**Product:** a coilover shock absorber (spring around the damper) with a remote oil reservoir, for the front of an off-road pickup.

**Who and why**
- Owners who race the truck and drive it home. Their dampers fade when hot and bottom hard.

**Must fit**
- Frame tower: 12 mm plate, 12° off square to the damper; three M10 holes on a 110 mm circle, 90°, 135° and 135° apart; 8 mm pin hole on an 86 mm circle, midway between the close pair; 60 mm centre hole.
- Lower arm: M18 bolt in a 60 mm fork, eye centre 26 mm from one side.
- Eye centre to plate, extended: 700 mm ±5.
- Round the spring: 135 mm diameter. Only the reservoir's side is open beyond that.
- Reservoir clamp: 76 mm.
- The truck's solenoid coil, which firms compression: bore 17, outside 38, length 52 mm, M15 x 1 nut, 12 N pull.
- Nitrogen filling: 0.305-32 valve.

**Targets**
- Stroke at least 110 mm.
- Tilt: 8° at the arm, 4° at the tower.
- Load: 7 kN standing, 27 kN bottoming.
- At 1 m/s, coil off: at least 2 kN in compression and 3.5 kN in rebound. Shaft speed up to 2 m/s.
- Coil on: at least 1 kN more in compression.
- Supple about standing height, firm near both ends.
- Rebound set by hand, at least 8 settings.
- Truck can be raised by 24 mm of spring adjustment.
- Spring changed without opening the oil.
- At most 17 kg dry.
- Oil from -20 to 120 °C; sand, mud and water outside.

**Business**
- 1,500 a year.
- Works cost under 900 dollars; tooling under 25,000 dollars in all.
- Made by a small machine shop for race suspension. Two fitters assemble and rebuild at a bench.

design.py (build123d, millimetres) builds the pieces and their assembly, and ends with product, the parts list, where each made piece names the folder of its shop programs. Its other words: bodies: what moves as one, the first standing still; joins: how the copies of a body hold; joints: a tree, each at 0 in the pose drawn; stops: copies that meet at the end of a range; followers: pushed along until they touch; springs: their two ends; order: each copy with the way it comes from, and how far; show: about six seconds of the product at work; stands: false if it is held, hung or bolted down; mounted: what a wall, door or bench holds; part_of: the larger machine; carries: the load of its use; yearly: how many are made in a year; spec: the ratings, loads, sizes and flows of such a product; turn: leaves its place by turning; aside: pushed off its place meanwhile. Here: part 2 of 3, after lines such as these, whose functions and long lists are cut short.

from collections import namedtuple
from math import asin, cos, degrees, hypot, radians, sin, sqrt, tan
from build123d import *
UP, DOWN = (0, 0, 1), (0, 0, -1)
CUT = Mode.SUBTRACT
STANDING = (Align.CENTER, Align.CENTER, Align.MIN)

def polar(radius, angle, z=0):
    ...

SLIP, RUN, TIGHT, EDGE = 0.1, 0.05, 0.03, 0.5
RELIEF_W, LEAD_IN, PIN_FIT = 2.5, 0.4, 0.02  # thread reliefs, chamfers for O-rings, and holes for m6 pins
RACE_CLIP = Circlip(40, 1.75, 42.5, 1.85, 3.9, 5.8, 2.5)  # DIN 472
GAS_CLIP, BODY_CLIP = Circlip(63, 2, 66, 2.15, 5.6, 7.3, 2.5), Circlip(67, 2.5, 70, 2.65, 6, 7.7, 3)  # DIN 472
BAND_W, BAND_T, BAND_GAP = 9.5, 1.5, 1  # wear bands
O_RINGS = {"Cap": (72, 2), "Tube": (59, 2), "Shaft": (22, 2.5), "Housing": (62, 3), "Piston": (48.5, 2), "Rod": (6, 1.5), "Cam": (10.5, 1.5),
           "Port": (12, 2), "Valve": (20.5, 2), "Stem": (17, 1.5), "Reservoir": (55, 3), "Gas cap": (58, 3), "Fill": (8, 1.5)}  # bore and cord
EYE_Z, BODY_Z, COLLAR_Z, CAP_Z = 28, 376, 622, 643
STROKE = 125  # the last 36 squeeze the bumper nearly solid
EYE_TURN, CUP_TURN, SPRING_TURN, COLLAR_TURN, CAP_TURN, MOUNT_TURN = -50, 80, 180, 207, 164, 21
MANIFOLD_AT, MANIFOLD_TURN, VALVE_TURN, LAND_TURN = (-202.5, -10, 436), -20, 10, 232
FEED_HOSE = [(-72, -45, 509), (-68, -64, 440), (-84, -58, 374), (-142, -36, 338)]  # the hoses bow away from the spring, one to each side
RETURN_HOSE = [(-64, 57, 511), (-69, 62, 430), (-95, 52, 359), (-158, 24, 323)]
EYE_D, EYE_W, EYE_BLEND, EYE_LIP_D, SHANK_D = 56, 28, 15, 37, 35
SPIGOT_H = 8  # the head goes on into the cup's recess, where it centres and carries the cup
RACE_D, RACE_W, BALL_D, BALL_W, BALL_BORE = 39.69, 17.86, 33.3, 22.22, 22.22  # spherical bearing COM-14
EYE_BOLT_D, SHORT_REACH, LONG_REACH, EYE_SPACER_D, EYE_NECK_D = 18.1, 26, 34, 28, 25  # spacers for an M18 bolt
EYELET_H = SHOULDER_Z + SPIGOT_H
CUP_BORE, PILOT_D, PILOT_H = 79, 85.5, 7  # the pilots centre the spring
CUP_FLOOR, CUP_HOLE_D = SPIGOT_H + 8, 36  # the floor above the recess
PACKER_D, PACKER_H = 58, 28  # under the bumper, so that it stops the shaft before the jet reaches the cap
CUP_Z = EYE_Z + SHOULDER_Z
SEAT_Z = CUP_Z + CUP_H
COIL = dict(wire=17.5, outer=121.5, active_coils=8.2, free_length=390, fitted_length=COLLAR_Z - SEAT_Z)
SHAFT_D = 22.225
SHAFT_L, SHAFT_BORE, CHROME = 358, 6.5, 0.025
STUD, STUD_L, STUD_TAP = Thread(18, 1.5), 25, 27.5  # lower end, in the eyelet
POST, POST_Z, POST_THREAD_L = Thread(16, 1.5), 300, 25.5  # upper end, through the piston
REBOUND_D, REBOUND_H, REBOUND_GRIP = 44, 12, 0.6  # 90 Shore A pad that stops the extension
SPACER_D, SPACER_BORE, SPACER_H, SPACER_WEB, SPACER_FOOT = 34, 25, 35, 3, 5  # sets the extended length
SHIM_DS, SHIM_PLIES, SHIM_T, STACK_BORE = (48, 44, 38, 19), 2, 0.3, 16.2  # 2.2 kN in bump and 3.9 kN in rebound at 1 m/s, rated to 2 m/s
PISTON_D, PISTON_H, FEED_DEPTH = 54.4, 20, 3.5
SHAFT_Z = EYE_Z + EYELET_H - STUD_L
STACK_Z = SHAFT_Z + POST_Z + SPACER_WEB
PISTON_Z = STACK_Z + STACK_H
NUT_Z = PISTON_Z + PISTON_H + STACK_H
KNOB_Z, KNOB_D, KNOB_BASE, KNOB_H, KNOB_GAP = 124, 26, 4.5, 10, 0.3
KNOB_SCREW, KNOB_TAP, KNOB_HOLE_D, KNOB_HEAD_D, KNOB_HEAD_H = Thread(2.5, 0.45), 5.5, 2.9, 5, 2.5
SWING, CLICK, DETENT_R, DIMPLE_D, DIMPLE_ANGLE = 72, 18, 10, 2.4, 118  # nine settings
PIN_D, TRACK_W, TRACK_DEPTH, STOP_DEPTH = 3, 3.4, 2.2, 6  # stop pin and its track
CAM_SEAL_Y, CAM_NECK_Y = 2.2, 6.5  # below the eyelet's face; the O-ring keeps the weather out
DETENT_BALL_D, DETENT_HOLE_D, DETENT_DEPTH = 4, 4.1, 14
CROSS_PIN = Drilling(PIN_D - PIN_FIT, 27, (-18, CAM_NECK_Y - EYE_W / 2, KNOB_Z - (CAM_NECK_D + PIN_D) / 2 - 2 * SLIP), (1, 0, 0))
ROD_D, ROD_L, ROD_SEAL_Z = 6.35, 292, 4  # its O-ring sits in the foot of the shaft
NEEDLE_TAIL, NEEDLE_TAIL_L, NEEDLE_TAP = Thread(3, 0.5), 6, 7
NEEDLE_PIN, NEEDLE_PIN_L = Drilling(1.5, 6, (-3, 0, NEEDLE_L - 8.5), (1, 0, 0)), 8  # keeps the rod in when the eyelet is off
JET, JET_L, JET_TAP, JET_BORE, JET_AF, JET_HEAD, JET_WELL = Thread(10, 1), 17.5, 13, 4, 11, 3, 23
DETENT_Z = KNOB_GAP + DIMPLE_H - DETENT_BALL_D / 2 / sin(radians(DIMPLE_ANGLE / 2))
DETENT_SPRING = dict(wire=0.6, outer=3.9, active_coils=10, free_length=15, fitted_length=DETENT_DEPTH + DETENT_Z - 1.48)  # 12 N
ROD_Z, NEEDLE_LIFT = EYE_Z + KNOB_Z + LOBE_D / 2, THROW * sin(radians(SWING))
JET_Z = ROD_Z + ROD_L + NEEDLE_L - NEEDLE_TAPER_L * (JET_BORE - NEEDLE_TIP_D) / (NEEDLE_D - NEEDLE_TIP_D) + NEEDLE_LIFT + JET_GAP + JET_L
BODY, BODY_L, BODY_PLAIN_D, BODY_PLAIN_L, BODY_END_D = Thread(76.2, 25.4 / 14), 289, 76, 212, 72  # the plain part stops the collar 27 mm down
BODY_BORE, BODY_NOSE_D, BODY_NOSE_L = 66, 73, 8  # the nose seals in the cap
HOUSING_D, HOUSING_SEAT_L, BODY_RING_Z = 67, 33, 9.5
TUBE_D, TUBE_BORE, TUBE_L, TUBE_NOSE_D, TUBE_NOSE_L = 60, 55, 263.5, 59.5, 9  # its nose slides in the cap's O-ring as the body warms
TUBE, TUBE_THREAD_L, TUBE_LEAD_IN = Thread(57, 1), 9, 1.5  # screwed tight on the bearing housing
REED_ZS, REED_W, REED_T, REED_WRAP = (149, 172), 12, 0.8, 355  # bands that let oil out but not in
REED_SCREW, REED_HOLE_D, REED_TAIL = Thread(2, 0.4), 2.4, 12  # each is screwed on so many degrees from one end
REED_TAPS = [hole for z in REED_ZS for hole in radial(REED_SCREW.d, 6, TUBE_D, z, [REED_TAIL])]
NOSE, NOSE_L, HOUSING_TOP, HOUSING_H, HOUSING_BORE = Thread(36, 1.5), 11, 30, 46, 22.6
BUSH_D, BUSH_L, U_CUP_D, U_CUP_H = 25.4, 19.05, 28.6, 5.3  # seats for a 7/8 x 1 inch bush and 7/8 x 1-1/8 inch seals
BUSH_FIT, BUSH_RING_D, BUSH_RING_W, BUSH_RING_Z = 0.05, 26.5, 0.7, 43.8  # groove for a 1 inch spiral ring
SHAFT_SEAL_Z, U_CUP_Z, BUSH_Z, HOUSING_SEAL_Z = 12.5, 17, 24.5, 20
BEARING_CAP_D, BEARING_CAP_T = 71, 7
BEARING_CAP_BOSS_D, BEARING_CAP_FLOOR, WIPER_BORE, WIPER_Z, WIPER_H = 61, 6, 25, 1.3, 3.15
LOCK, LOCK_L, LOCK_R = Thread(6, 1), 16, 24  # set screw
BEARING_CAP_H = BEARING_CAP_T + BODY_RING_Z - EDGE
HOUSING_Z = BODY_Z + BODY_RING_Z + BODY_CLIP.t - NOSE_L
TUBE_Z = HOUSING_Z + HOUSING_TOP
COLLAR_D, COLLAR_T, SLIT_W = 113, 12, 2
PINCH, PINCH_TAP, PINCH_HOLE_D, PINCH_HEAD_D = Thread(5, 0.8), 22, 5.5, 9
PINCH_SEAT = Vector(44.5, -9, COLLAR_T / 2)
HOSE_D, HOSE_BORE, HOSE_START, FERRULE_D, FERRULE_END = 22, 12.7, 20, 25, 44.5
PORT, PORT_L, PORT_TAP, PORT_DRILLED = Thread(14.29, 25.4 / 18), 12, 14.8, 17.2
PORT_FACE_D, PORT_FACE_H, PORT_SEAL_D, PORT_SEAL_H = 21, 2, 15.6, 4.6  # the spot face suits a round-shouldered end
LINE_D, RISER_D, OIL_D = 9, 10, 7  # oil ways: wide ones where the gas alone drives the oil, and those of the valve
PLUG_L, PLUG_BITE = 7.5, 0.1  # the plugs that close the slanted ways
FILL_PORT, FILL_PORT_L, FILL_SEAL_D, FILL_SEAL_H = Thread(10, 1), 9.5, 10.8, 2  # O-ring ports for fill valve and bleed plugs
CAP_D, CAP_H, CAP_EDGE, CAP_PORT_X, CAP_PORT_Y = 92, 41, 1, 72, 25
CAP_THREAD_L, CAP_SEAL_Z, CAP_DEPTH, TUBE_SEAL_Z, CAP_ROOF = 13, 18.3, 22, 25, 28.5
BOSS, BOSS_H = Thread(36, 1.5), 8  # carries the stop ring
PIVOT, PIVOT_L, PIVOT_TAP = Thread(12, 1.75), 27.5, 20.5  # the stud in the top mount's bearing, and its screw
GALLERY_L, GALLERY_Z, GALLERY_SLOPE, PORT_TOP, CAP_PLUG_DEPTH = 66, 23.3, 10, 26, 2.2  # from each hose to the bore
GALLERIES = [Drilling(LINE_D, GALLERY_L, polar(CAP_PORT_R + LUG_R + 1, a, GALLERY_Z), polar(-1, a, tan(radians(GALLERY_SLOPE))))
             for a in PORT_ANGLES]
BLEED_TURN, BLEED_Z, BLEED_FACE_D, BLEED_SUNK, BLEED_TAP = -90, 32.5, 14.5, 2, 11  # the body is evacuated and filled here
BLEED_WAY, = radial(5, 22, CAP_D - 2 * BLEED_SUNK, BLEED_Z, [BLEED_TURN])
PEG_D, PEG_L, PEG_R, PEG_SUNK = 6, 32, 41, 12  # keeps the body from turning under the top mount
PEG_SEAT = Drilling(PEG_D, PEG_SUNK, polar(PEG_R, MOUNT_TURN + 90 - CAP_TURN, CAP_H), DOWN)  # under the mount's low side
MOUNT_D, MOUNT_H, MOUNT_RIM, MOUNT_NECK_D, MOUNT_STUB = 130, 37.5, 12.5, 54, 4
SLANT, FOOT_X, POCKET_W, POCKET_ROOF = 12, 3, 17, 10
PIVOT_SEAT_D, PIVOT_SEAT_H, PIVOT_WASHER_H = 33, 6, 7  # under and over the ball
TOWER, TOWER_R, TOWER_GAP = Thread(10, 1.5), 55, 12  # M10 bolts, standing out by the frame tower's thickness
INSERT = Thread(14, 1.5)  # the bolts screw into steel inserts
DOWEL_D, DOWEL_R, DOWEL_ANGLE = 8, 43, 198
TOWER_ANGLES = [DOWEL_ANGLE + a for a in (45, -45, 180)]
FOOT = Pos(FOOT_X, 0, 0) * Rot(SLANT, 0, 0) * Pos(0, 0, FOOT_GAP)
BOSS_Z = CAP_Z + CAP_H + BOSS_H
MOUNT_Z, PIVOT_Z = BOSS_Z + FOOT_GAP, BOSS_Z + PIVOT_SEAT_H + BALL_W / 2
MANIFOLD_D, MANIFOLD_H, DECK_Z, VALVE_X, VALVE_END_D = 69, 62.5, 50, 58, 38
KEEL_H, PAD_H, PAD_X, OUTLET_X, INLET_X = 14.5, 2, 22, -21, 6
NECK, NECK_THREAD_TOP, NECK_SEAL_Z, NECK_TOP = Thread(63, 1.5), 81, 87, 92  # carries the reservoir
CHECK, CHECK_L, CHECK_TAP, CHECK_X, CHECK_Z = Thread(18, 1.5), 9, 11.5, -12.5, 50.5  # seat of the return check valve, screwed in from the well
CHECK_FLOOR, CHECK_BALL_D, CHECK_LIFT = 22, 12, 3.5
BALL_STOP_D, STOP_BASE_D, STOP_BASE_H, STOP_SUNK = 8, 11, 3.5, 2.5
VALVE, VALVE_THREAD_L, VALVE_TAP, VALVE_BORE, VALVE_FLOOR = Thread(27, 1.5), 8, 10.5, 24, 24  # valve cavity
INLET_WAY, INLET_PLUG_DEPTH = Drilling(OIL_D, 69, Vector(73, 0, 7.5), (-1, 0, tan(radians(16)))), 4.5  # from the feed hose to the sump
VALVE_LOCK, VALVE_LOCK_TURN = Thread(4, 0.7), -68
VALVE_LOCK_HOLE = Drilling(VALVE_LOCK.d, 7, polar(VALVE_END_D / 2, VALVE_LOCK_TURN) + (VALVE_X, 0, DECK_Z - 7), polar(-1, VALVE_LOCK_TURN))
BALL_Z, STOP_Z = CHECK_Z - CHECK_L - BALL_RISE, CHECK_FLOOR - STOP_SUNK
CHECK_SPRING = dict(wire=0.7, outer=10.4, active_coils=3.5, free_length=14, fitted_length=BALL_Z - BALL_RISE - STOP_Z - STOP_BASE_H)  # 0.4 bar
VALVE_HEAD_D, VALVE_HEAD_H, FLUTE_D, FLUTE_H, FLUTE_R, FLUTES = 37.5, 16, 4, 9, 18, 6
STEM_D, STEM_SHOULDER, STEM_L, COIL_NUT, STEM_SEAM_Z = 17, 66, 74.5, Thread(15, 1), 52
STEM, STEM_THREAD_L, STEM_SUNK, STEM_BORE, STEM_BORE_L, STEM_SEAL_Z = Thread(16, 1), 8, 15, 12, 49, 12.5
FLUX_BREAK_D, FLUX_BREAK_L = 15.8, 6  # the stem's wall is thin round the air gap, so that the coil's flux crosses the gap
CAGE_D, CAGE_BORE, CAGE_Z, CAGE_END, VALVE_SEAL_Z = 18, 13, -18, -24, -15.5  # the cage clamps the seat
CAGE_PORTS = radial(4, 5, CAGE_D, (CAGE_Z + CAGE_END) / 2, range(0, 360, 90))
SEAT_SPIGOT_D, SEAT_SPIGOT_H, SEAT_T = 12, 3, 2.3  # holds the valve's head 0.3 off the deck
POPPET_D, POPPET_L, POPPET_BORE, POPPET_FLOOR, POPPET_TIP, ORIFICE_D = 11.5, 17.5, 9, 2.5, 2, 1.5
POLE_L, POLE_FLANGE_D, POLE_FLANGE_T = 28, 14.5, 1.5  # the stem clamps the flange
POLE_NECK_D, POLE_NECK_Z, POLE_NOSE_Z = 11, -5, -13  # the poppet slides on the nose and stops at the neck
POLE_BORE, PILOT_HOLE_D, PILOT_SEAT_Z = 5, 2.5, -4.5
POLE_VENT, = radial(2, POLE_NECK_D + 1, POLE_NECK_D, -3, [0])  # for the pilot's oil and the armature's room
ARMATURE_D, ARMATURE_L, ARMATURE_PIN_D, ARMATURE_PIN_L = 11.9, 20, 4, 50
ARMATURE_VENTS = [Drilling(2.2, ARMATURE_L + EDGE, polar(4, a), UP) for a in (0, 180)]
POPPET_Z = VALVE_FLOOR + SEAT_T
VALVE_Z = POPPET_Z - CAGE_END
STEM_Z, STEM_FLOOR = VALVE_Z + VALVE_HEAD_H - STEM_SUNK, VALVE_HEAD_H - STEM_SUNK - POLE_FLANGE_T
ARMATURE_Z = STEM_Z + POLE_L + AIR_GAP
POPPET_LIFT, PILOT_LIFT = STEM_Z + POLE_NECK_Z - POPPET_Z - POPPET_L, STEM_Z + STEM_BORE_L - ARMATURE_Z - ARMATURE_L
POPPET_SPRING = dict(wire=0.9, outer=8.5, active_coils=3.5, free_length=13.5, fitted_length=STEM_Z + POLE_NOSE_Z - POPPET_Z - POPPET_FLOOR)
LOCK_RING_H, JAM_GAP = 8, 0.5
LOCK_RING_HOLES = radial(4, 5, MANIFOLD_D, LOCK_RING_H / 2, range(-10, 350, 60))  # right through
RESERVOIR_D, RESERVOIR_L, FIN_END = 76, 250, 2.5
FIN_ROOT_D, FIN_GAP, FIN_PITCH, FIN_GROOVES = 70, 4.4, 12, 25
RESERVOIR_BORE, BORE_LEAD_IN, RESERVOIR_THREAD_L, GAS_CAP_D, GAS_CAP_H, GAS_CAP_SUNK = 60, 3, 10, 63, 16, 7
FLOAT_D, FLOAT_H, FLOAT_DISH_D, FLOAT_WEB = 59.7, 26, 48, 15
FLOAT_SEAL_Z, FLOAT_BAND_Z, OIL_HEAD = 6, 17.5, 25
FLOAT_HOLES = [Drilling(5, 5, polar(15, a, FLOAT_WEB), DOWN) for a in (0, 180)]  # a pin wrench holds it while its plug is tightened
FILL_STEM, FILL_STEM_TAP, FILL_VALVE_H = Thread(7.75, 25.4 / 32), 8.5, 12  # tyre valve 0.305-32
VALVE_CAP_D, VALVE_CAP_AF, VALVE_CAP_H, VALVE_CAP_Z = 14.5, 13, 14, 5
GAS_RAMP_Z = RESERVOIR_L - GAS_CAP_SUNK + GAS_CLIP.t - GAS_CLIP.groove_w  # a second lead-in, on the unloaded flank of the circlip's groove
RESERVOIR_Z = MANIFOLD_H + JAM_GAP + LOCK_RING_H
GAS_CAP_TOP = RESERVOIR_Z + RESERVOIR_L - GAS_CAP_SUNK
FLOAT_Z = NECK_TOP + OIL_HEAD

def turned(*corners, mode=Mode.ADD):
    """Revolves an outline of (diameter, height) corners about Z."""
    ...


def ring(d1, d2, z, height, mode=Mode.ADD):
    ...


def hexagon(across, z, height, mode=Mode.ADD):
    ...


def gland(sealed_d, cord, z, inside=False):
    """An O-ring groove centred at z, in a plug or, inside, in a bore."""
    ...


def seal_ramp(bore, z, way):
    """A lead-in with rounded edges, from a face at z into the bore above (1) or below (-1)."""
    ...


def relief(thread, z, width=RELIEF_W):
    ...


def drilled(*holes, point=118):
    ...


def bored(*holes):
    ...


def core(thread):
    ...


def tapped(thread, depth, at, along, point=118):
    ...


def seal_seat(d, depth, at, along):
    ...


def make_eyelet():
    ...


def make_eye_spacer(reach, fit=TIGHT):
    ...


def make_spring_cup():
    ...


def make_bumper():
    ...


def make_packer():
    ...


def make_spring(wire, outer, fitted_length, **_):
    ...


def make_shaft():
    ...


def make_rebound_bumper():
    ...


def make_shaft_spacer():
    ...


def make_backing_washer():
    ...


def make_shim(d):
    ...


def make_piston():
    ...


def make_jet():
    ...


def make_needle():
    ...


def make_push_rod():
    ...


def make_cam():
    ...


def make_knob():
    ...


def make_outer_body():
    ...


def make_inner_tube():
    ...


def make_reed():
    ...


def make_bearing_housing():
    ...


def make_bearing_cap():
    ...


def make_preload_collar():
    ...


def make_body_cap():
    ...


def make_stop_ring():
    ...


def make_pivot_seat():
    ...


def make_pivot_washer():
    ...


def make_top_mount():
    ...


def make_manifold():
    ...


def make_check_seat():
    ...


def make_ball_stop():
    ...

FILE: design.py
def make_valve_body():
    land, mouth = VALVE_BORE - SLIP, VALVE_HEAD_H - STEM_SUNK + STEM_THREAD_L - EDGE
    with BuildPart() as valve:
        turned((CAGE_BORE, CAGE_END), (CAGE_D, CAGE_END), (CAGE_D, CAGE_Z), (land, CAGE_Z, -0.3), (land, -VALVE_THREAD_L - 1.5),
               (VALVE.d, -VALVE_THREAD_L), (VALVE.d, 0), (VALVE_HEAD_D, 0, -EDGE), (VALVE_HEAD_D, FLUTE_H), (VALVE_HEAD_D - 2.5, VALVE_HEAD_H),
               (STEM_D + SLIP, VALVE_HEAD_H), (STEM_D + SLIP, mouth), (STEM.d, mouth), (STEM.d, STEM_FLOOR), (CAGE_BORE, STEM_FLOOR))
        relief(VALVE, -2, 2)
        ring(STEM.d + 0.4, 0, STEM_FLOOR, 2, CUT)
        gland(VALVE_BORE, 2, VALVE_SEAL_Z)
        gland(STEM_D, 1.5, STEM_SEAL_Z, inside=True)
        with Locations((0, 0, VALVE_HEAD_H - FLUTE_H)), PolarLocations(FLUTE_R, FLUTES):
            Cylinder(FLUTE_D / 2, FLUTE_H, align=STANDING, mode=CUT)
        drilled(*CAGE_PORTS)
    return valve.part


def make_valve_seat():
    with BuildPart() as seat:
        turned((OIL_D, -SEAT_SPIGOT_H), (SEAT_SPIGOT_D - SLIP, -SEAT_SPIGOT_H, -EDGE), (SEAT_SPIGOT_D - SLIP, 0), (CAGE_D, 0), (CAGE_D, SEAT_T), (OIL_D, SEAT_T))
    return seat.part


def make_poppet():
    with BuildPart() as poppet:
        turned((ORIFICE_D, -POPPET_TIP), (OIL_D - 2 * POPPET_TIP, -POPPET_TIP), (POPPET_D, (POPPET_D - OIL_D) / 2), (POPPET_D, POPPET_L, -0.3), (ORIFICE_D, POPPET_L))
        bored((POPPET_BORE, POPPET_L - POPPET_FLOOR, (0, 0, POPPET_L), DOWN))
    return poppet.part

def make_pole():
    with BuildPart() as pole:
        turned((PILOT_HOLE_D, POLE_NOSE_Z), (POPPET_BORE - RUN, POLE_NOSE_Z, -0.3), (POPPET_BORE - RUN, POLE_NECK_Z), (POLE_NECK_D, POLE_NECK_Z),
               (POLE_NECK_D, -POLE_FLANGE_T), (POLE_FLANGE_D, -POLE_FLANGE_T), (POLE_FLANGE_D, 0), (STEM_BORE - RUN, 0),
               (STEM_BORE - RUN, POLE_L, -EDGE), (PILOT_HOLE_D, POLE_L))
        bored((POLE_BORE, POLE_L - PILOT_SEAT_Z, (0, 0, POLE_L), DOWN))
        drilled(POLE_VENT)
    return pole.part


def make_armature():
    with BuildPart() as armature:
        turned((0, 0), (ARMATURE_D, 0, -0.3), (ARMATURE_D, ARMATURE_L, -EDGE), (0, ARMATURE_L))
        Hole((ARMATURE_PIN_D - PIN_FIT) / 2)
        drilled(*ARMATURE_VENTS)
    return armature.part

def make_valve_stem():
    with BuildPart() as stem:
        turned((STEM_BORE, 0, -0.3), (STEM.d, 0, -0.7), (STEM.d, STEM_THREAD_L), (STEM_D, STEM_THREAD_L + 1), (STEM_D, STEM_SHOULDER), (COIL_NUT.d, STEM_SHOULDER),
               (COIL_NUT.d, STEM_L, -0.8), (0, STEM_L), (0, STEM_BORE_L), (STEM_BORE, STEM_BORE_L))
        relief(COIL_NUT, STEM_SHOULDER, 1.5)
        ring(STEM_D, STEM_D - 0.4, STEM_SEAM_Z, 1.1, CUT)
        ring(FLUX_BREAK_D, 0, POLE_L - 2, FLUX_BREAK_L, CUT)
    return stem.part


def make_reservoir_lock_ring():
    with BuildPart() as lock:
        turned((NECK.d, 0), (MANIFOLD_D, 0, -EDGE), (MANIFOLD_D, LOCK_RING_H, -EDGE), (NECK.d, LOCK_RING_H))
        drilled(*LOCK_RING_HOLES)
    return lock.part


def fin_section():
    """Round-rooted grooves all round, but for a plain land on +X."""
    span = FIN_PITCH * (FIN_GROOVES - 1)
    with BuildSketch() as fins:
        Circle(RESERVOIR_D / 2)
        with PolarLocations(FIN_ROOT_D / 2 + FIN_GAP, FIN_GROOVES, 180 - span / 2, span, endpoint=True):
            SlotOverall(2 * FIN_GAP, FIN_GAP, mode=CUT)
        fillet([v for v in fins.vertices() if hypot(v.X, v.Y) > RESERVOIR_D / 2 - 0.01 and abs(v.Y) > 0.01], 0.6)
    return fins.sketch


def make_reservoir():
    ring_z, rim, land = RESERVOIR_L - GAS_CAP_SUNK, RESERVOIR_D + 2, RESERVOIR_THREAD_L + 2
    with BuildPart() as reservoir:
        extrude(fin_section(), RESERVOIR_L)
        turned((NECK.d, 0), (rim, 0, -FIN_END - 1), (rim, RESERVOIR_L, -FIN_END - 1), (GAS_CAP_D, RESERVOIR_L), (GAS_CAP_D, ring_z - GAS_CAP_H),
               (RESERVOIR_BORE + 1.4, ring_z - GAS_CAP_H), (RESERVOIR_BORE, ring_z - GAS_CAP_H - BORE_LEAD_IN),
               (RESERVOIR_BORE, land, (RESERVOIR_BORE - core(NECK)) / 2), (NECK.d, land), mode=Mode.INTERSECT)
        ring(NECK.d + 0.4, 0, RESERVOIR_THREAD_L, land - RESERVOIR_THREAD_L, CUT)
        ring(GAS_CLIP.groove_d, 0, ring_z + GAS_CLIP.t, -GAS_CLIP.groove_w, CUT)
        for z in (RESERVOIR_L, GAS_RAMP_Z):
            seal_ramp(GAS_CAP_D, z, -1)
    return reservoir.part


def make_floating_piston():
    with BuildPart() as piston:
        turned((FILL_PORT.d, 0), (FLOAT_D, 0, -0.8), (FLOAT_D, FLOAT_H, -0.8), (FLOAT_DISH_D, FLOAT_H, -EDGE), (FLOAT_DISH_D, FLOAT_WEB, 3), (FILL_PORT.d, FLOAT_WEB))
        gland(RESERVOIR_BORE, 3, FLOAT_SEAL_Z)
        ring(RESERVOIR_BORE, RESERVOIR_BORE - 2 * BAND_T, FLOAT_BAND_Z - BAND_W / 2 - SLIP, BAND_W + 2 * SLIP, CUT)
        seal_seat(FILL_SEAL_D, FILL_SEAL_H, (0, 0, FLOAT_WEB), DOWN)
        drilled(*FLOAT_HOLES)
    return piston.part


def make_gas_cap():
    with BuildPart() as cap:
        turned((FILL_PORT.d, 0), (GAS_CAP_D - SLIP, 0, -0.3), (GAS_CAP_D - SLIP, GAS_CAP_H, -0.3), (FILL_PORT.d, GAS_CAP_H))
        gland(GAS_CAP_D, 3, GAS_CAP_H / 2)
        seal_seat(FILL_SEAL_D, FILL_SEAL_H, (0, 0, GAS_CAP_H), DOWN)
    return cap.part


def make_valve_cap():
    with BuildPart() as cap:
        turned((0, 0), (VALVE_CAP_D, 0, -EDGE), (VALVE_CAP_D, VALVE_CAP_H, 1.2), (0, VALVE_CAP_H))
        hexagon(VALVE_CAP_AF, 0, VALVE_CAP_H, Mode.INTERSECT)
        tapped(FILL_STEM, FILL_STEM_TAP, (0, 0, 0), UP)
    return cap.part


# Bought parts


def make_sleeve(outside, inside, height):
    with BuildPart() as sleeve:
        ring(outside, inside, 0, height)
    return sleeve.part


def make_split_ring(outside, inside, height, gap):
    with BuildPart() as split_ring:
        ring(outside, inside, 0, height)
        Box(outside, gap, height, align=(Align.MIN, Align.CENTER, Align.MIN), mode=CUT)
    return split_ring.part


def make_circlip(clip):
    gap, eye_r = 4 * (clip.groove_d - clip.size), clip.lug / 2 - EDGE
    radius = clip.groove_d / 2 - clip.lug + eye_r
    angle = degrees(asin((gap / 2 + eye_r + EDGE) / radius))
    with BuildPart() as circlip:
        add(make_split_ring(clip.groove_d, clip.groove_d - 2 * clip.beam, clip.t, gap))
        with Locations(polar(radius, angle), polar(radius, -angle)):
            Cylinder(eye_r, clip.t, align=STANDING)
            Hole(clip.hole / 2)
    return circlip.part


def make_bearing_race():
    with BuildPart() as race:
        Cylinder(RACE_D / 2, RACE_W)
        chamfer(race.edges().filter_by(GeomType.CIRCLE), EDGE)
        Sphere((BALL_D + RUN) / 2, mode=CUT)
    return race.part


def make_bearing_ball():
    with BuildPart() as ball:
        Sphere(BALL_D / 2)
        ring(RACE_D, BALL_BORE, -BALL_W / 2, BALL_W, Mode.INTERSECT)
    return ball.part


def make_o_ring(name):
    bore, cord = O_RINGS[name]
    with BuildPart() as seal:
        Torus((bore + cord) / 2, cord / 2)
    return seal.part


def make_u_cup():
    top = U_CUP_H - EDGE
    with BuildPart() as seal:
        turned((SHAFT_D + 0.2, 0), (U_CUP_D - 0.2, 0), (U_CUP_D + 0.6, top), (U_CUP_D - 2, top), ((U_CUP_D + SHAFT_D) / 2, top / 2), (SHAFT_D + 2, top), (SHAFT_D - 0.6, top))
    return seal.part


def make_wiper():
    with BuildPart() as wiper:
        turned((SHAFT_D - 0.5, -2), (SHAFT_D + 1, -2), (WIPER_BORE - 0.3, 0), (U_CUP_D + 0.2, 0), (U_CUP_D + 0.2, WIPER_H), (SHAFT_D + 1, WIPER_H))
    return wiper.part


def make_socket_screw(d, length, key, head_d=0):
    with BuildPart() as screw:
        turned((0, -length), (d, -length, -0.12 * d), (d, 0), (0, 0))
        if head_d:
            ring(head_d, 0, 0, d)
        hexagon(key, d if head_d else 0, -d / 2, CUT)
    return screw.part


def make_reed_screw():
    with BuildPart() as screw:
        turned((0, -3), (REED_SCREW.d, -3, -0.25), (REED_SCREW.d, 0), (4, 0), (4, 1.6, 0.8), (0, 1.6))
    return screw.part


def make_tower_bolt():
    with BuildPart() as bolt:
        hexagon(16, 0, 6.4)
        turned((0, 0), (19, 0, -1.2), (19, 6.4, -1.6), (0, 6.4), mode=Mode.INTERSECT)
        turned((0, -25), (TOWER.d, -25, -0.6), (TOWER.d, 0), (0, 0))
    return bolt.part


def make_piston_nut():
    with BuildPart() as nut:
        hexagon(24, 0, 14.8)
        turned((0, 14.8), (22.6, 14.8), (22.6, 19.6, 1.7), (0, 19.6))
        Hole(POST.d / 2)
    return nut.part


def make_jet_nut():
    with BuildPart() as nut:
        hexagon(16, 0, 5)
        Hole(JET.d / 2)
    return nut.part


def port_stud():
    turned((0, -FILL_PORT_L), (FILL_PORT.d, -FILL_PORT_L, -0.6), (FILL_PORT.d, -FILL_SEAL_H), (8.4, -FILL_SEAL_H), (8.4, 0), (0, 0))


def make_bleed_plug():
    with BuildPart() as plug:
        port_stud()
        ring(13.8, 0, 0, 4)
        hexagon(5, 4, -4.5, CUT)
    return plug.part


def make_fill_valve():
    with BuildPart() as valve:
        port_stud()
        hexagon(13, 0, VALVE_CAP_Z)
        ring(FILL_STEM.d, 0, 0, FILL_VALVE_H)
    return valve.part


def make_hose_end():
    with BuildPart() as end:
        turned((LINE_D, -FERRULE_END), (FERRULE_D, -FERRULE_END, -EDGE), (FERRULE_D, -13, -1), (20, -13), (14, -8.5, 4), (14, 0), (20, 0),
               (20, PORT_FACE_H), (12.3, PORT_FACE_H), (12.3, PORT_SEAL_H), (PORT.d, PORT_SEAL_H), (PORT.d, PORT_L, -1), (LINE_D, PORT_L))
        ring(HOSE_D - 0.6, HOSE_BORE + 0.2, -FERRULE_END, FERRULE_END - HOSE_START, CUT)
        ring(FERRULE_D, FERRULE_D - 1, -18.5, 1.2, CUT)
        with Locations((0, 7, -3), (0, -7, -3)):
            Box(14, 2, 6, mode=CUT)  # flats for a 12 mm spanner
    return end.part


def make_hose(start, through, end):
    """Hangs from two ports that face down, and is straight inside each ferrule."""
    inner, outer = Vector(0, 0, HOSE_START), Vector(0, 0, FERRULE_END)
    with BuildPart() as hose:
        with BuildLine():
            Line(start - inner, start - outer)
            bend = TangentArc(end - outer, through[-1], tangent=DOWN)
            Spline(start - outer, *through, tangents=(DOWN, -(bend % 1)))
            Line(end - outer, end - inner)
        with BuildSketch(Plane(start - inner)):
            Circle(HOSE_D / 2)
            Circle(HOSE_BORE / 2, mode=CUT)
        sweep()
    return hose.part


# Places
FLIP = Rot(180, 0, 0)
eye = Pos(0, 0, EYE_Z) * Rot(0, 0, EYE_TURN)
eye_bolt = eye * Rot(90, 0, 0)
bearings = eye_bolt, Pos(0, 0, PIVOT_Z) * FLIP
dial = eye * Pos(0, -EYE_W / 2, KNOB_Z) * Rot(90, 0, 0)
collar = Pos(0, 0, COLLAR_Z) * Rot(0, 0, COLLAR_TURN)
cap = Pos(0, 0, CAP_Z) * Rot(0, 0, CAP_TURN)
mount = Pos(0, 0, MOUNT_Z) * Rot(0, 0, MOUNT_TURN) * FOOT.inverse()
block = Pos(MANIFOLD_AT) * Rot(0, 0, MANIFOLD_TURN)
valve, inlet, outlet, check = (block * Pos(x, 0, 0) for x in (VALVE_X, INLET_X, OUTLET_X, CHECK_X))
feed_port, return_port = (cap * Pos(CAP_PORT_X, y, 0) for y in (CAP_PORT_Y, -CAP_PORT_Y))
detent = dial * Pos(DETENT_R, 0, 0)


def at(z):
    return Pos(0, 0, z)


def within(hole, depth=0):
    return Plane(hole.at, z_dir=hole.along).location * at(depth)


def point(place, z=0):
    return list((place * at(z)).position)


plugs = [cap * within(gallery, CAP_PLUG_DEPTH) for gallery in GALLERIES] + [block * within(INLET_WAY, INLET_PLUG_DEPTH)]
bleeds = block * at(FLOAT_Z + FLOAT_WEB), cap * within(BLEED_WAY) * FLIP

if __name__ == "__main__":
    shims = [make_shim(d) for d in SHIM_DS]
    layers = [(at(PISTON_Z - (i + 1) * SHIM_T), at(PISTON_Z + PISTON_H + i * SHIM_T)) for i in range(len(shims) * SHIM_PLIES)]
    shim_places = [sum(layers[i:i + SHIM_PLIES], ()) for i in range(0, len(layers), SHIM_PLIES)]
    assembly = Compound(children=[
        at(BODY_Z) * make_outer_body(),  # Outer body-1
        at(TUBE_Z) * make_inner_tube(),  # Inner tube-1
        *[at(TUBE_Z + z) * make_reed() for z in REED_ZS],  # Reed
        *[at(TUBE_Z) * within(hole, -REED_T) * FLIP * make_reed_screw() for hole in REED_TAPS],  # Reed screw
        cap * make_body_cap(),  # Body cap-1
        cap * at(CAP_SEAL_Z) * make_o_ring("Cap"),  # Cap O-ring-1
        cap * at(TUBE_SEAL_Z) * make_o_ring("Tube"),  # Tube O-ring-1
        *[p * make_sleeve(LINE_D + PLUG_BITE, 0, PLUG_L) for p in plugs[:2]],  # Gallery plug
        cap * within(PEG_SEAT, PEG_SUNK - PEG_L) * make_split_ring(PEG_D, 3.6, PEG_L, 1),  # Clocking peg-1
        at(CAP_Z + CAP_H) * Rot(0, 0, MOUNT_TURN) * make_stop_ring(),  # Stop ring-1
        at(BOSS_Z) * make_pivot_seat(),  # Pivot seat-1
        at(PIVOT_Z + BALL_W / 2) * make_pivot_washer(),  # Pivot washer-1
        at(PIVOT_Z + BALL_W / 2 + PIVOT_WASHER_H) * make_socket_screw(PIVOT.d, 25, 10, 18),  # Pivot screw-1
        mount * make_top_mount(),  # Top mount-1
        *[mount * Pos(polar(TOWER_R, a, MOUNT_H - POCKET_ROOF)) * make_sleeve(INSERT.d, TOWER.d, POCKET_ROOF) for a in TOWER_ANGLES],  # Thread insert
        *[mount * Pos(polar(TOWER_R, a, MOUNT_H + TOWER_GAP)) * make_tower_bolt() for a in TOWER_ANGLES],  # Tower bolt
        mount * Pos(polar(DOWEL_R, DOWEL_ANGLE, MOUNT_H - 26)) * make_split_ring(DOWEL_D, 5, 30, 1.5),  # Locating pin-1
        collar * make_preload_collar(),  # Preload collar-1
        collar * Pos(PINCH_SEAT) * Rot(90, 0, 0) * make_socket_screw(PINCH.d, 20, 4, 8.5),  # Pinch screw-1
        at(SEAT_Z) * Rot(0, 0, SPRING_TURN) * make_spring(**COIL),  # Coil spring-1
        at(HOUSING_Z) * make_bearing_housing(),  # Bearing housing-1
        at(HOUSING_Z + BUSH_Z) * make_sleeve(BUSH_D + BUSH_FIT, SHAFT_D + SLIP, BUSH_L),  # Guide bush-1
        at(HOUSING_Z + BUSH_RING_Z) * make_split_ring(BUSH_RING_D, 23.2, 0.53, 4),  # Bush ring-1
        at(HOUSING_Z + U_CUP_Z) * make_u_cup(),  # U-cup-1
        at(HOUSING_Z + SHAFT_SEAL_Z) * make_o_ring("Shaft"),  # Shaft O-ring-1
        at(HOUSING_Z + HOUSING_SEAL_Z) * make_o_ring("Housing"),  # Housing O-ring-1
        at(BODY_Z + BODY_RING_Z) * make_circlip(BODY_CLIP),  # Body retaining ring-1
        at(BODY_Z - BEARING_CAP_T) * make_bearing_cap(),  # Bearing cap-1
        at(BODY_Z - BEARING_CAP_T + WIPER_Z) * make_wiper(),  # Wiper-1
        Pos(LOCK_R, 0, HOUSING_Z + NOSE_L - LOCK_L) * FLIP * make_socket_screw(LOCK.d, LOCK_L, 3),  # Cap set screw-1
        at(SHAFT_Z) * make_shaft(),  # Shaft-1

        at(STACK_Z - SPACER_H - REBOUND_H) * make_rebound_bumper(),  # Rebound bumper-1
        at(STACK_Z - SPACER_H) * make_shaft_spacer(),  # Shaft spacer-1
        *[p * make_backing_washer() for p in (at(STACK_Z), at(NUT_Z) * FLIP)],  # Backing washer
        *[p * shims[0] for p in shim_places[0]],  # Face shim
        *[p * shims[1] for p in shim_places[1]],  # Second shim
        *[p * shims[2] for p in shim_places[2]],  # Third shim
        *[p * shims[3] for p in shim_places[3]],  # Clamp shim
        at(PISTON_Z) * make_piston(),  # Piston-1
        at(PISTON_Z + PISTON_H / 2) * make_o_ring("Piston"),  # Piston O-ring-1
        at(PISTON_Z + (PISTON_H - BAND_W) / 2) * make_split_ring(TUBE_BORE - RUN, TUBE_BORE - 2 * BAND_T, BAND_W, BAND_GAP),  # Piston wear band-1
        at(NUT_Z) * make_piston_nut(),  # Piston nut-1
        at(JET_Z) * make_jet(),  # Jet-1

        at(SHAFT_Z + SHAFT_L) * make_jet_nut(),  # Jet nut-1
        at(ROD_Z) * make_push_rod(),  # Push rod-1
        at(SHAFT_Z + ROD_SEAL_Z) * make_o_ring("Rod"),  # Rod O-ring-1
        at(ROD_Z + ROD_L) * make_needle(),  # Needle-1
        at(ROD_Z + ROD_L) * within(NEEDLE_PIN, (NEEDLE_PIN.depth - NEEDLE_PIN_L) / 2) * make_split_ring(NEEDLE_PIN.d, 0.9, NEEDLE_PIN_L, 0.3),  # Needle pin-1
        at(CUP_Z + CUP_FLOOR + PACKER_H) * make_bumper(),  # Bumper-1
        at(CUP_Z + CUP_FLOOR) * make_packer(),  # Packer-1
        at(CUP_Z) * Rot(0, 0, CUP_TURN) * make_spring_cup(),  # Spring cup-1
        eye * make_eyelet(),  # Eyelet-1
        *[p * make_bearing_race() for p in bearings],  # Bearing race
        *[p * make_bearing_ball() for p in bearings],  # Bearing ball
        *[p * at(RACE_W / 2) * Rot(0, 0, -90) * make_circlip(RACE_CLIP) for p in bearings],  # Bearing circlip
        eye_bolt * at(BALL_W / 2) * make_eye_spacer(SHORT_REACH),  # Short spacer-1
        eye_bolt * FLIP * at(BALL_W / 2) * make_eye_spacer(LONG_REACH),  # Long spacer-1
        dial * make_cam(),  # Cam-1
        dial * at(-CAM_SEAL_Y) * make_o_ring("Cam"),  # Cam O-ring-1
        eye * within(CROSS_PIN, 6) * make_sleeve(PIN_D, 0, 20),  # Cross pin-1
        dial * Pos(-DETENT_R, 0, -STOP_DEPTH) * make_split_ring(PIN_D, 1.8, 8, 0.5),  # Stop pin-1
        detent * at(-DETENT_DEPTH) * make_spring(**DETENT_SPRING),  # Detent spring-1
        detent * at(DETENT_Z) * Sphere(DETENT_BALL_D / 2),  # Detent ball-1
        dial * at(KNOB_GAP) * make_knob(),  # Knob-1
        dial * at(KNOB_GAP + KNOB_H - KNOB_HEAD_H) * make_socket_screw(2.5, 8, 2, 4.5),  # Knob screw-1
        *[p * make_hose_end() for p in (feed_port, inlet, return_port, outlet)],  # Hose end
        *[p * at((PORT_FACE_H + PORT_SEAL_H) / 2) * make_o_ring("Port") for p in (feed_port, inlet, return_port, outlet)],  # Port O-ring
        make_hose(feed_port.position, FEED_HOSE, inlet.position),  # Feed hose-1
        make_hose(return_port.position, RETURN_HOSE, outlet.position),  # Return hose-1
        block * make_manifold(),  # Manifold-1
        plugs[2] * make_sleeve(OIL_D + PLUG_BITE, 0, PLUG_L),  # Manifold plug-1
        check * at(CHECK_Z) * make_check_seat(),  # Check seat-1
        check * at(BALL_Z) * Sphere(CHECK_BALL_D / 2),  # Check ball-1
        check * at(STOP_Z + STOP_BASE_H) * make_spring(**CHECK_SPRING),  # Check spring-1
        check * at(STOP_Z) * make_ball_stop(),  # Ball stop-1
        valve * at(VALVE_FLOOR) * make_valve_seat(),  # Valve seat-1
        valve * at(VALVE_Z) * Rot(0, 0, VALVE_TURN) * make_valve_body(),  # Valve body-1
        valve * at(VALVE_Z + VALVE_SEAL_Z) * make_o_ring("Valve"),  # Valve O-ring-1
        block * within(VALVE_LOCK_HOLE, EDGE) * FLIP * make_socket_screw(VALVE_LOCK.d, 5, 2),  # Valve set screw-1
        valve * at(POPPET_Z) * make_poppet(),  # Poppet-1
        valve * at(STEM_Z + PILOT_SEAT_Z) * make_sleeve(ARMATURE_PIN_D, 0, ARMATURE_PIN_L),  # Armature pin-1
        valve * at(POPPET_Z + POPPET_FLOOR) * make_spring(**POPPET_SPRING),  # Poppet spring-1
        valve * at(STEM_Z) * make_pole(),  # Pole-1
        valve * at(ARMATURE_Z) * make_armature(),  # Armature-1
        valve * at(STEM_Z) * make_valve_stem(),  # Valve stem-1
        valve * at(VALVE_Z + STEM_SEAL_Z) * make_o_ring("Stem"),  # Stem O-ring-1
        block * at(RESERVOIR_Z - LOCK_RING_H) * make_reservoir_lock_ring(),  # Reservoir lock ring-1
        block * at(RESERVOIR_Z) * Rot(0, 0, LAND_TURN) * make_reservoir(),  # Reservoir-1
        *[block * at(z) * make_o_ring("Reservoir") for z in (NECK_SEAL_Z, FLOAT_Z + FLOAT_SEAL_Z)],  # Reservoir O-ring
        block * at(FLOAT_Z) * make_floating_piston(),  # Floating piston-1
        block * at(FLOAT_Z + FLOAT_BAND_Z - BAND_W / 2) * make_split_ring(RESERVOIR_BORE - SLIP, RESERVOIR_BORE - 2 * BAND_T, BAND_W, BAND_GAP),  # Float wear band-1
        block * at(GAS_CAP_TOP - GAS_CAP_H) * make_gas_cap(),  # Gas cap-1
        block * at(GAS_CAP_TOP - GAS_CAP_H / 2) * make_o_ring("Gas cap"),  # Gas cap O-ring-1
        block * at(GAS_CAP_TOP) * make_circlip(GAS_CLIP),  # Gas retaining ring-1
        block * at(GAS_CAP_TOP) * make_fill_valve(),  # Fill valve-1
        *[p * make_bleed_plug() for p in bleeds],  # Bleed plug
        *[p * at(-FILL_SEAL_H / 2) * make_o_ring("Fill") for p in (block * at(GAS_CAP_TOP), *bleeds)],  # Fill O-ring
        block * at(GAS_CAP_TOP + VALVE_CAP_Z) * make_valve_cap(),  # Valve cap-1
    ])

ALLOY, STRONG_ALLOY, STAINLESS, STRIP = "aluminium 6061-T6", "aluminium 7075-T6", "stainless steel 303", "stainless spring steel 301"
FREE_STEEL, TOUGH_STEEL = "free-cutting steel 11SMnPb30", "alloy steel 42CrMo4"
BLACK, ORANGE, GREY = "#16151a anodised aluminium", "#d8401c anodised aluminium", "#5c5a62 anodised aluminium"
MADE = {
    (ALLOY, BLACK): ["Top mount", "Stop ring", "Preload collar", "Spring cup", "Eyelet", "Valve body", "Reservoir lock ring"],
    (ALLOY, ORANGE): ["Body cap", "Bearing cap", "Manifold", "Knob", "Valve cap"],
    (ALLOY, GREY): ["Outer body"],
    (ALLOY, "aluminium"): ["Bearing housing", "Floating piston", "Gas cap"],
    (ALLOY, "#a39e9b anodised aluminium"): ["Reservoir"],
    (STRONG_ALLOY, "aluminium"): ["Piston", "Shaft spacer"],
    (TOUGH_STEEL, "chrome"): ["Shaft"],
    (TOUGH_STEEL, "steel"): ["Backing washer", "Valve seat", "Check seat"],
    (TOUGH_STEEL, "zinc steel"): ["Pivot seat", "Pivot washer"],
    (FREE_STEEL, "steel"): ["Pole", "Armature"],
    ("structural steel S355", "steel"): ["Inner tube"],
    (STAINLESS, "stainless steel"): ["Cam", "Push rod", "Needle", "Poppet"],
    ("stainless steel 420", "stainless steel"): ["Short spacer", "Long spacer"],  # hardened, for the M18 bolt's clamp load
    ("stainless steel 430", "stainless steel"): ["Valve stem"],
    (STRIP, "stainless steel"): ["Reed", "Face shim", "Second shim", "Third shim", "Clamp shim"],
    ("brass C360", "brass"): ["Jet", "Ball stop"],
    ("acetal (POM)", "#e2c596 plastic"): ["Packer"],
    ("rubber FKM", "black rubber"): ["Rebound bumper"],
    ("spring steel", "black paint"): ["Coil spring"],
    ("spring steel", "steel"): ["Check spring", "Poppet spring"],
    ("stainless steel 304", "stainless steel"): ["Detent spring"],
    ("foam", "#e2c596 plastic"): ["Bumper"],  # cellular polyurethane
}
STANDARD = {
    "Tower bolt": "ISO4017 M10x25", "Pinch screw": "ISO4762 M5x20", "Knob screw": "ISO4762 M2.5x8", "Piston nut": "ISO10511 M16x1.5",
    "Cap set screw": "ISO4026 M6x16", "Valve set screw": "ISO4026 M4x5", "Pivot screw": "ISO4762 M12x25", "Reed screw": "ISO7045 M2x3",
    "Armature pin": "ISO2338 4x50", "Cross pin": "ISO2338 3x20", "Jet nut": "ISO4035 M10x1", "Detent ball": "BALL 4", "Check ball": "BALL 12",
}


def bought(name, material, finish, **more):
    return {"bought": name, "material": material, "finish": finish, **more}


def screws(male, thread, start, end, place=Pos()):
    return {"male": male, **thread._asdict(), "from": point(place, start), "to": point(place, end)}


def copy(name):
    return name if name[0] == "@" or name[-1].isdigit() else name + "-1"


def put(way, travel, *names):
    return {"put": [copy(name) for name in names], "from": list(way), "travel": travel}


def group(name, first, *steps):
    return {"group": name, "steps": [{"put": [copy(first)]}, *steps]}


def joint(name, kind, on, moves, where, axis, span, **more):
    return {"name": name, "type": kind, "on": on, "moves": moves, "at": where, "axis": list(axis), "range": span, **more}


def spring(name, sizes, place, foot, head):
    return {"copy": name, "from": [foot, point(place)], "to": [head, point(place, sizes["fitted_length"])]}


pieces = {name: {"folder": name.lower().replace(" ", "_"), "material": material, "finish": finish} for (material, finish), names in MADE.items() for name in names}
pieces |= {name: {"bought": size} for name, size in STANDARD.items()}
pieces |= {f"{name} O-ring": bought(f"ORING {bore}x{cord}", "rubber FKM", "black rubber") for name, (bore, cord) in O_RINGS.items()}
pieces |= {f"Bearing {part}": bought("spherical plain bearing COM-14T, PTFE lined", "bearing steel 100Cr6", "steel") for part in ("race", "ball")}
pieces |= {f"{name} hose": bought("high-flex hose 1/2 in, convoluted PTFE liner, wire braid, rubber cover, 100 bar, bend radius 38",
                                  "rubber NBR", "#232327 rubber", flexible=True) for name in ("Feed", "Return")}
pieces |= {
    "Hose end": bought("full-flow crimp hose end 1/2 in, live swivel, 9/16-18 O-ring boss", "steel", "zinc steel",
                       threads=[screws(True, PORT, PORT_SEAL_H, PORT_L)]),
    "Fill valve": bought("nitrogen fill valve with core, M10 x 1 O-ring stud to 0.305-32", "stainless steel 303", "stainless steel",
                         threads=[screws(True, FILL_PORT, -FILL_SEAL_H, -FILL_PORT_L), screws(True, FILL_STEM, VALVE_CAP_Z, FILL_VALVE_H)]),
    "Bleed plug": bought("hexagon socket port plug ISO 6149-4 M10 x 1", "steel", "zinc steel", threads=[screws(True, FILL_PORT, -FILL_SEAL_H, -FILL_PORT_L)]),
    "Guide bush": bought("wrapped PTFE-lined bush 7/8 x 1 x 3/4 in", "phosphor bronze", "bronze"),
    "U-cup": bought("U-cup rod seal 7/8 x 1-1/8 x 3/16 in", "rubber FKM", "black rubber"),
    "Wiper": bought("snap-in rod wiper 7/8 x 1-1/8 in", "rubber NBR", "black rubber"),
    "Piston wear band": bought("split wear band 55 x 52 x 9.5", "PTFE", "#8a6a45 plastic", flexible=True),
    "Float wear band": bought("split wear band 60 x 57 x 9.5", "PTFE", "#8a6a45 plastic", flexible=True),
    "Bush ring": bought("internal spiral retaining ring 1 in, light duty", "spring steel", "steel", flexible=True),
    "Locating pin": bought("slotted spring pin ISO 8752 8 x 30", "spring steel", "zinc steel"),
    "Needle pin": bought("slotted spring pin ISO 8752 1.5 x 8", STRIP, "stainless steel"),
    "Stop pin": bought("slotted spring pin ISO 8752 3 x 8", STRIP, "stainless steel"),
    "Clocking peg": bought("slotted spring pin ISO 8752 6 x 32", STRIP, "stainless steel"),
    "Thread insert": bought("solid thread insert M10 in M14 x 1.5, 10 long", STAINLESS, "blackened steel",
                            threads=[screws(True, INSERT, 0, POCKET_ROOF), screws(False, TOWER, 0, POCKET_ROOF)]),
    "Gallery plug": bought("serrated expander plug 9 x 7.5, pull type", STAINLESS, "blackened steel"),
    "Manifold plug": bought("serrated expander plug 7 x 7.5, pull type", STAINLESS, "blackened steel"),
}
for name, clip in (("Bearing circlip", RACE_CLIP), ("Gas retaining ring", GAS_CLIP), ("Body retaining ring", BODY_CLIP)):
    pieces[name] = bought(f"internal circlip DIN 472 {clip.size} x {clip.t}", "spring steel", "zinc steel", flexible=True)
pieces["Reed"]["flexible"] = True
for name in ("Pinch screw", "Knob screw", "Cap set screw", "Pivot screw"):
    pieces[name]["finish"] = "zinc steel"
for name in ("Detent ball", "Armature pin", "Cross pin"):
    pieces[name]["finish"] = "stainless steel"

THREADS = {
    "Outer body": [screws(True, BODY, BODY_PLAIN_L, BODY_L - BODY_NOSE_L)],
    "Preload collar": [screws(False, BODY, -PILOT_H, COLLAR_T)],
    "Body cap": [screws(False, BODY, 0, CAP_THREAD_L), screws(True, BOSS, CAP_H, CAP_H + BOSS_H)],
    "Stop ring": [screws(False, BOSS, 0, BOSS_H)],
    "Bearing housing": [screws(True, NOSE, 0, NOSE_L), screws(True, TUBE, 0, TUBE_THREAD_L, at(HOUSING_TOP))],
    "Inner tube": [screws(False, TUBE, 0, TUBE_THREAD_L)],
    "Bearing cap": [screws(False, NOSE, BEARING_CAP_FLOOR, BEARING_CAP_H)],
    "Shaft": [screws(True, STUD, 0, STUD_L), screws(False, JET, SHAFT_L - JET_TAP, SHAFT_L)],
    "Eyelet": [screws(False, STUD, EYELET_H - STUD_TAP, EYELET_H)],
    "Jet": [screws(True, JET, -JET_L, 0)],
    "Needle": [screws(True, NEEDLE_TAIL, -NEEDLE_TAIL_L, 0)],
    "Push rod": [screws(False, NEEDLE_TAIL, ROD_L - NEEDLE_TAIL_L - 1, ROD_L)],
    "Manifold": [screws(True, NECK, MANIFOLD_H, NECK_THREAD_TOP), screws(False, VALVE, DECK_Z - VALVE_TAP, DECK_Z, Pos(VALVE_X, 0)),
                 screws(False, CHECK, CHECK_Z - CHECK_TAP, CHECK_Z, Pos(CHECK_X, 0))],
    "Check seat": [screws(True, CHECK, -CHECK_L, 0)],
    "Reservoir lock ring": [screws(False, NECK, 0, LOCK_RING_H)],
    "Reservoir": [screws(False, NECK, 0, RESERVOIR_THREAD_L)],
    "Valve body": [screws(True, VALVE, -VALVE_THREAD_L, 0), screws(False, STEM, 0, STEM_THREAD_L, at(VALVE_HEAD_H - STEM_SUNK))],
    "Valve stem": [screws(True, STEM, 0, STEM_THREAD_L)],
}
for name, threads in THREADS.items():
    pieces[name]["threads"] = threads

OUT, BACK = polar(1, EYE_TURN - 90), polar(1, EYE_TURN + 90)
PLATE_UP = Plane(mount).z_dir
SLACKEST = 360 * (CAP_Z - COLLAR_Z - COLLAR_T) / BODY.pitch
TIGHTEST = 360 * (BODY_Z + BODY_PLAIN_L + PILOT_H - COLLAR_Z) / BODY.pitch  # 27 mm down, where the thread ends; more would overload the spring
FLOAT_RISE = STROKE * (SHAFT_D / RESERVOIR_BORE) ** 2
FLOAT_ROOM = GAS_CAP_TOP - GAS_CAP_H - FLOAT_Z - FLOAT_H
BOLTS, INSERTS = ([f"{name}-{i}" for i in (1, 2, 3)] for name in ("Tower bolt", "Thread insert"))
SHIMS = ["Face shim", "Second shim", "Third shim", "Clamp shim"]
PLUGGING = [put(-Plane(place).z_dir, 20, name) for place, name in zip(plugs, ("Gallery plug-1", "Gallery plug-2", "Manifold plug"))]
UNDER, OVER = ([f"{shim}-{2 * ply + side}" for shim in SHIMS for ply in range(SHIM_PLIES)] for side in (1, 2))
STACK = ["Rebound bumper-1", "Shaft spacer-1", "Backing washer-1", *UNDER[::-1], "Piston-1", *OVER, "Backing washer-2", "Piston nut-1"]

BLEED_OUT, CUP_LIFT = polar(1, CAP_TURN + BLEED_TURN), SPIGOT_H + EDGE

product = {
    "name": "Coilover damper with remote reservoir",
    "yearly": 1500,
    "part_of": "pickup front suspension",
    "stands": False,
    "mounted": ["Top mount-1", "Reservoir-1"],  # the body swings a little, and the hoses flex between it and the reservoir's bracket
    "pieces": pieces,
    "bodies": {
        "frame": ["Outer body-1"],
        "mount": ["Top mount-1", "Bearing race-2", "Bearing circlip-2", "Locating pin-1", *INSERTS, *BOLTS],
        "collar": ["Preload collar-1", "Pinch screw-1"],
        "shaft": ["Shaft-1", *STACK, "Piston O-ring-1", "Piston wear band-1", "Jet-1", "Jet nut-1", "Rod O-ring-1", "Bumper-1", "Packer-1", "Spring cup-1",
                  "Eyelet-1", "Bearing race-1", "Bearing circlip-1", "Cross pin-1", "Stop pin-1", "Detent spring-1"],
        "eye ball": ["Bearing ball-1", "Short spacer-1", "Long spacer-1"],
        "knob": ["Cam-1", "Cam O-ring-1", "Knob-1", "Knob screw-1"],
        "detent ball": ["Detent ball-1"],
        "needle": ["Push rod-1", "Needle-1", "Needle pin-1"],
        "float": ["Floating piston-1", "Reservoir O-ring-2", "Float wear band-1", "Bleed plug-1", "Fill O-ring-2"],
        "poppet": ["Poppet-1"],
        "pilot": ["Armature pin-1", "Armature-1"],
        "outlet ball": ["Check ball-1"],
    },
    # Oil moves the floating piston as the shaft goes in, and bends the shims and reeds open
    "joints": [
        joint("stroke", "slide", "frame", "shaft", [0, 0, HOUSING_Z], UP, [0, STROKE], holds_by="load"),
        joint("preload", "screw", "frame", "collar", point(collar), UP, [TIGHTEST, SLACKEST], pitch=BODY.pitch, holds_by=["Preload collar-1", "Outer body-1"]),
        joint("eye", "ball", "shaft", "eye ball", point(eye), OUT, {"tilt": [-9, 9], "lean": [-9, 9], "turn": [-180, 180]}),
        joint("pivot", "ball", "frame", "mount", [0, 0, PIVOT_Z], UP, {"tilt": [-4.5, 4.5], "lean": [-4.5, 4.5], "turn": [-2, 2]}),
        joint("rebound", "hinge", "shaft", "knob", point(dial), OUT, [-SWING, SWING], holds_by=["Detent ball-1", "Knob-1"]),
        joint("click", "slide", "shaft", "detent ball", point(detent, DETENT_Z), OUT, [-0.4, 0]),
        joint("needle", "slide", "shaft", "needle", [0, 0, ROD_Z], UP, [-NEEDLE_LIFT, NEEDLE_LIFT]),
        joint("float", "slide", "frame", "float", point(block, FLOAT_Z), UP, [-OIL_HEAD, FLOAT_ROOM], holds_by=["Reservoir O-ring-2", "Reservoir-1"]),
        joint("poppet", "slide", "frame", "poppet", point(valve, POPPET_Z), UP, [0, POPPET_LIFT]),
        joint("pilot", "slide", "frame", "pilot", point(valve, ARMATURE_Z), UP, [0, PILOT_LIFT], holds_by="load"),
        joint("outlet", "slide", "frame", "outlet ball", point(check, BALL_Z), DOWN, [0, CHECK_LIFT], holds_by="load"),
    ],
    "stops": [{"joint": name, "at": value, "between": [copy(a), copy(b)]} for name, value, a, b in (
        ("stroke", 0, "Rebound bumper", "Bearing housing"), ("stroke", STROKE, "Bumper", "Bearing cap"), ("preload", SLACKEST, "Preload collar", "Body cap"),
        ("rebound", -SWING, "Knob", "Stop pin"), ("rebound", SWING, "Knob", "Stop pin"),
        ("float", -OIL_HEAD, "Floating piston", "Manifold"), ("float", FLOAT_ROOM, "Floating piston", "Gas cap"),
        ("poppet", 0, "Poppet", "Valve seat"), ("poppet", POPPET_LIFT, "Poppet", "Pole"),
        ("pilot", 0, "Armature pin", "Pole"), ("pilot", PILOT_LIFT, "Armature", "Valve stem"),
        ("outlet", 0, "Check ball", "Check seat"), ("outlet", CHECK_LIFT, "Check ball", "Ball stop"))],
    "followers": [{"joint": "needle", "between": ["Push rod-1", "Cam-1"], "toward": -1},  # oil pressure keeps the rod on the cam
                  {"joint": "click", "between": ["Detent ball-1", "Knob-1"], "toward": 1}],
    "springs": [
        spring("Coil spring-1", COIL, at(SEAT_Z), "shaft", "collar"),
        spring("Detent spring-1", DETENT_SPRING, detent * at(-DETENT_DEPTH), "shaft", "detent ball"),
        spring("Poppet spring-1", POPPET_SPRING, valve * at(POPPET_Z + POPPET_FLOOR), "poppet", "frame"),
        spring("Check spring-1", CHECK_SPRING, check * at(STOP_Z + STOP_BASE_H), "frame", "outlet ball"),
    ],
    # Body cap, inner tube, eyelet, needle, check seat, valve stem, stop ring, inserts and the pivot, reed and knob screws go on with threadlocker
    "joins": [
        *[[copy(a), copy(b), "press"] for a, b in (
            ("Guide bush", "Bearing housing"), ("Bearing race-1", "Eyelet"), ("Bearing race-2", "Top mount"), ("Cross pin", "Eyelet"),
            ("Stop pin", "Eyelet"), ("Rebound bumper", "Shaft"), ("Locating pin", "Top mount"), ("Clocking peg", "Body cap"),
            ("Needle pin", "Needle"), ("Armature pin", "Armature"), ("Short spacer", "Bearing ball"), ("Long spacer", "Bearing ball"),
            ("Gallery plug-1", "Body cap"), ("Gallery plug-2", "Body cap"), ("Manifold plug", "Manifold"))],  # the plugs are put in loose and expanded
        *[[f"Hose end-{i}", "Feed hose-1" if i < 3 else "Return hose-1", "crimp"] for i in (1, 2, 3, 4)],
    ],
    "order": [
        {"put": ["Shaft-1"]}, put(DOWN, 15, "Rod O-ring"),
        group("needle", "Push rod", put(UP, 10, "Needle"), put((-1, 0, 0), 15, "Needle pin")),
        put(UP, 380, "@needle"),
        group("cam", "Cam", put(OUT, 15, "Cam O-ring")),
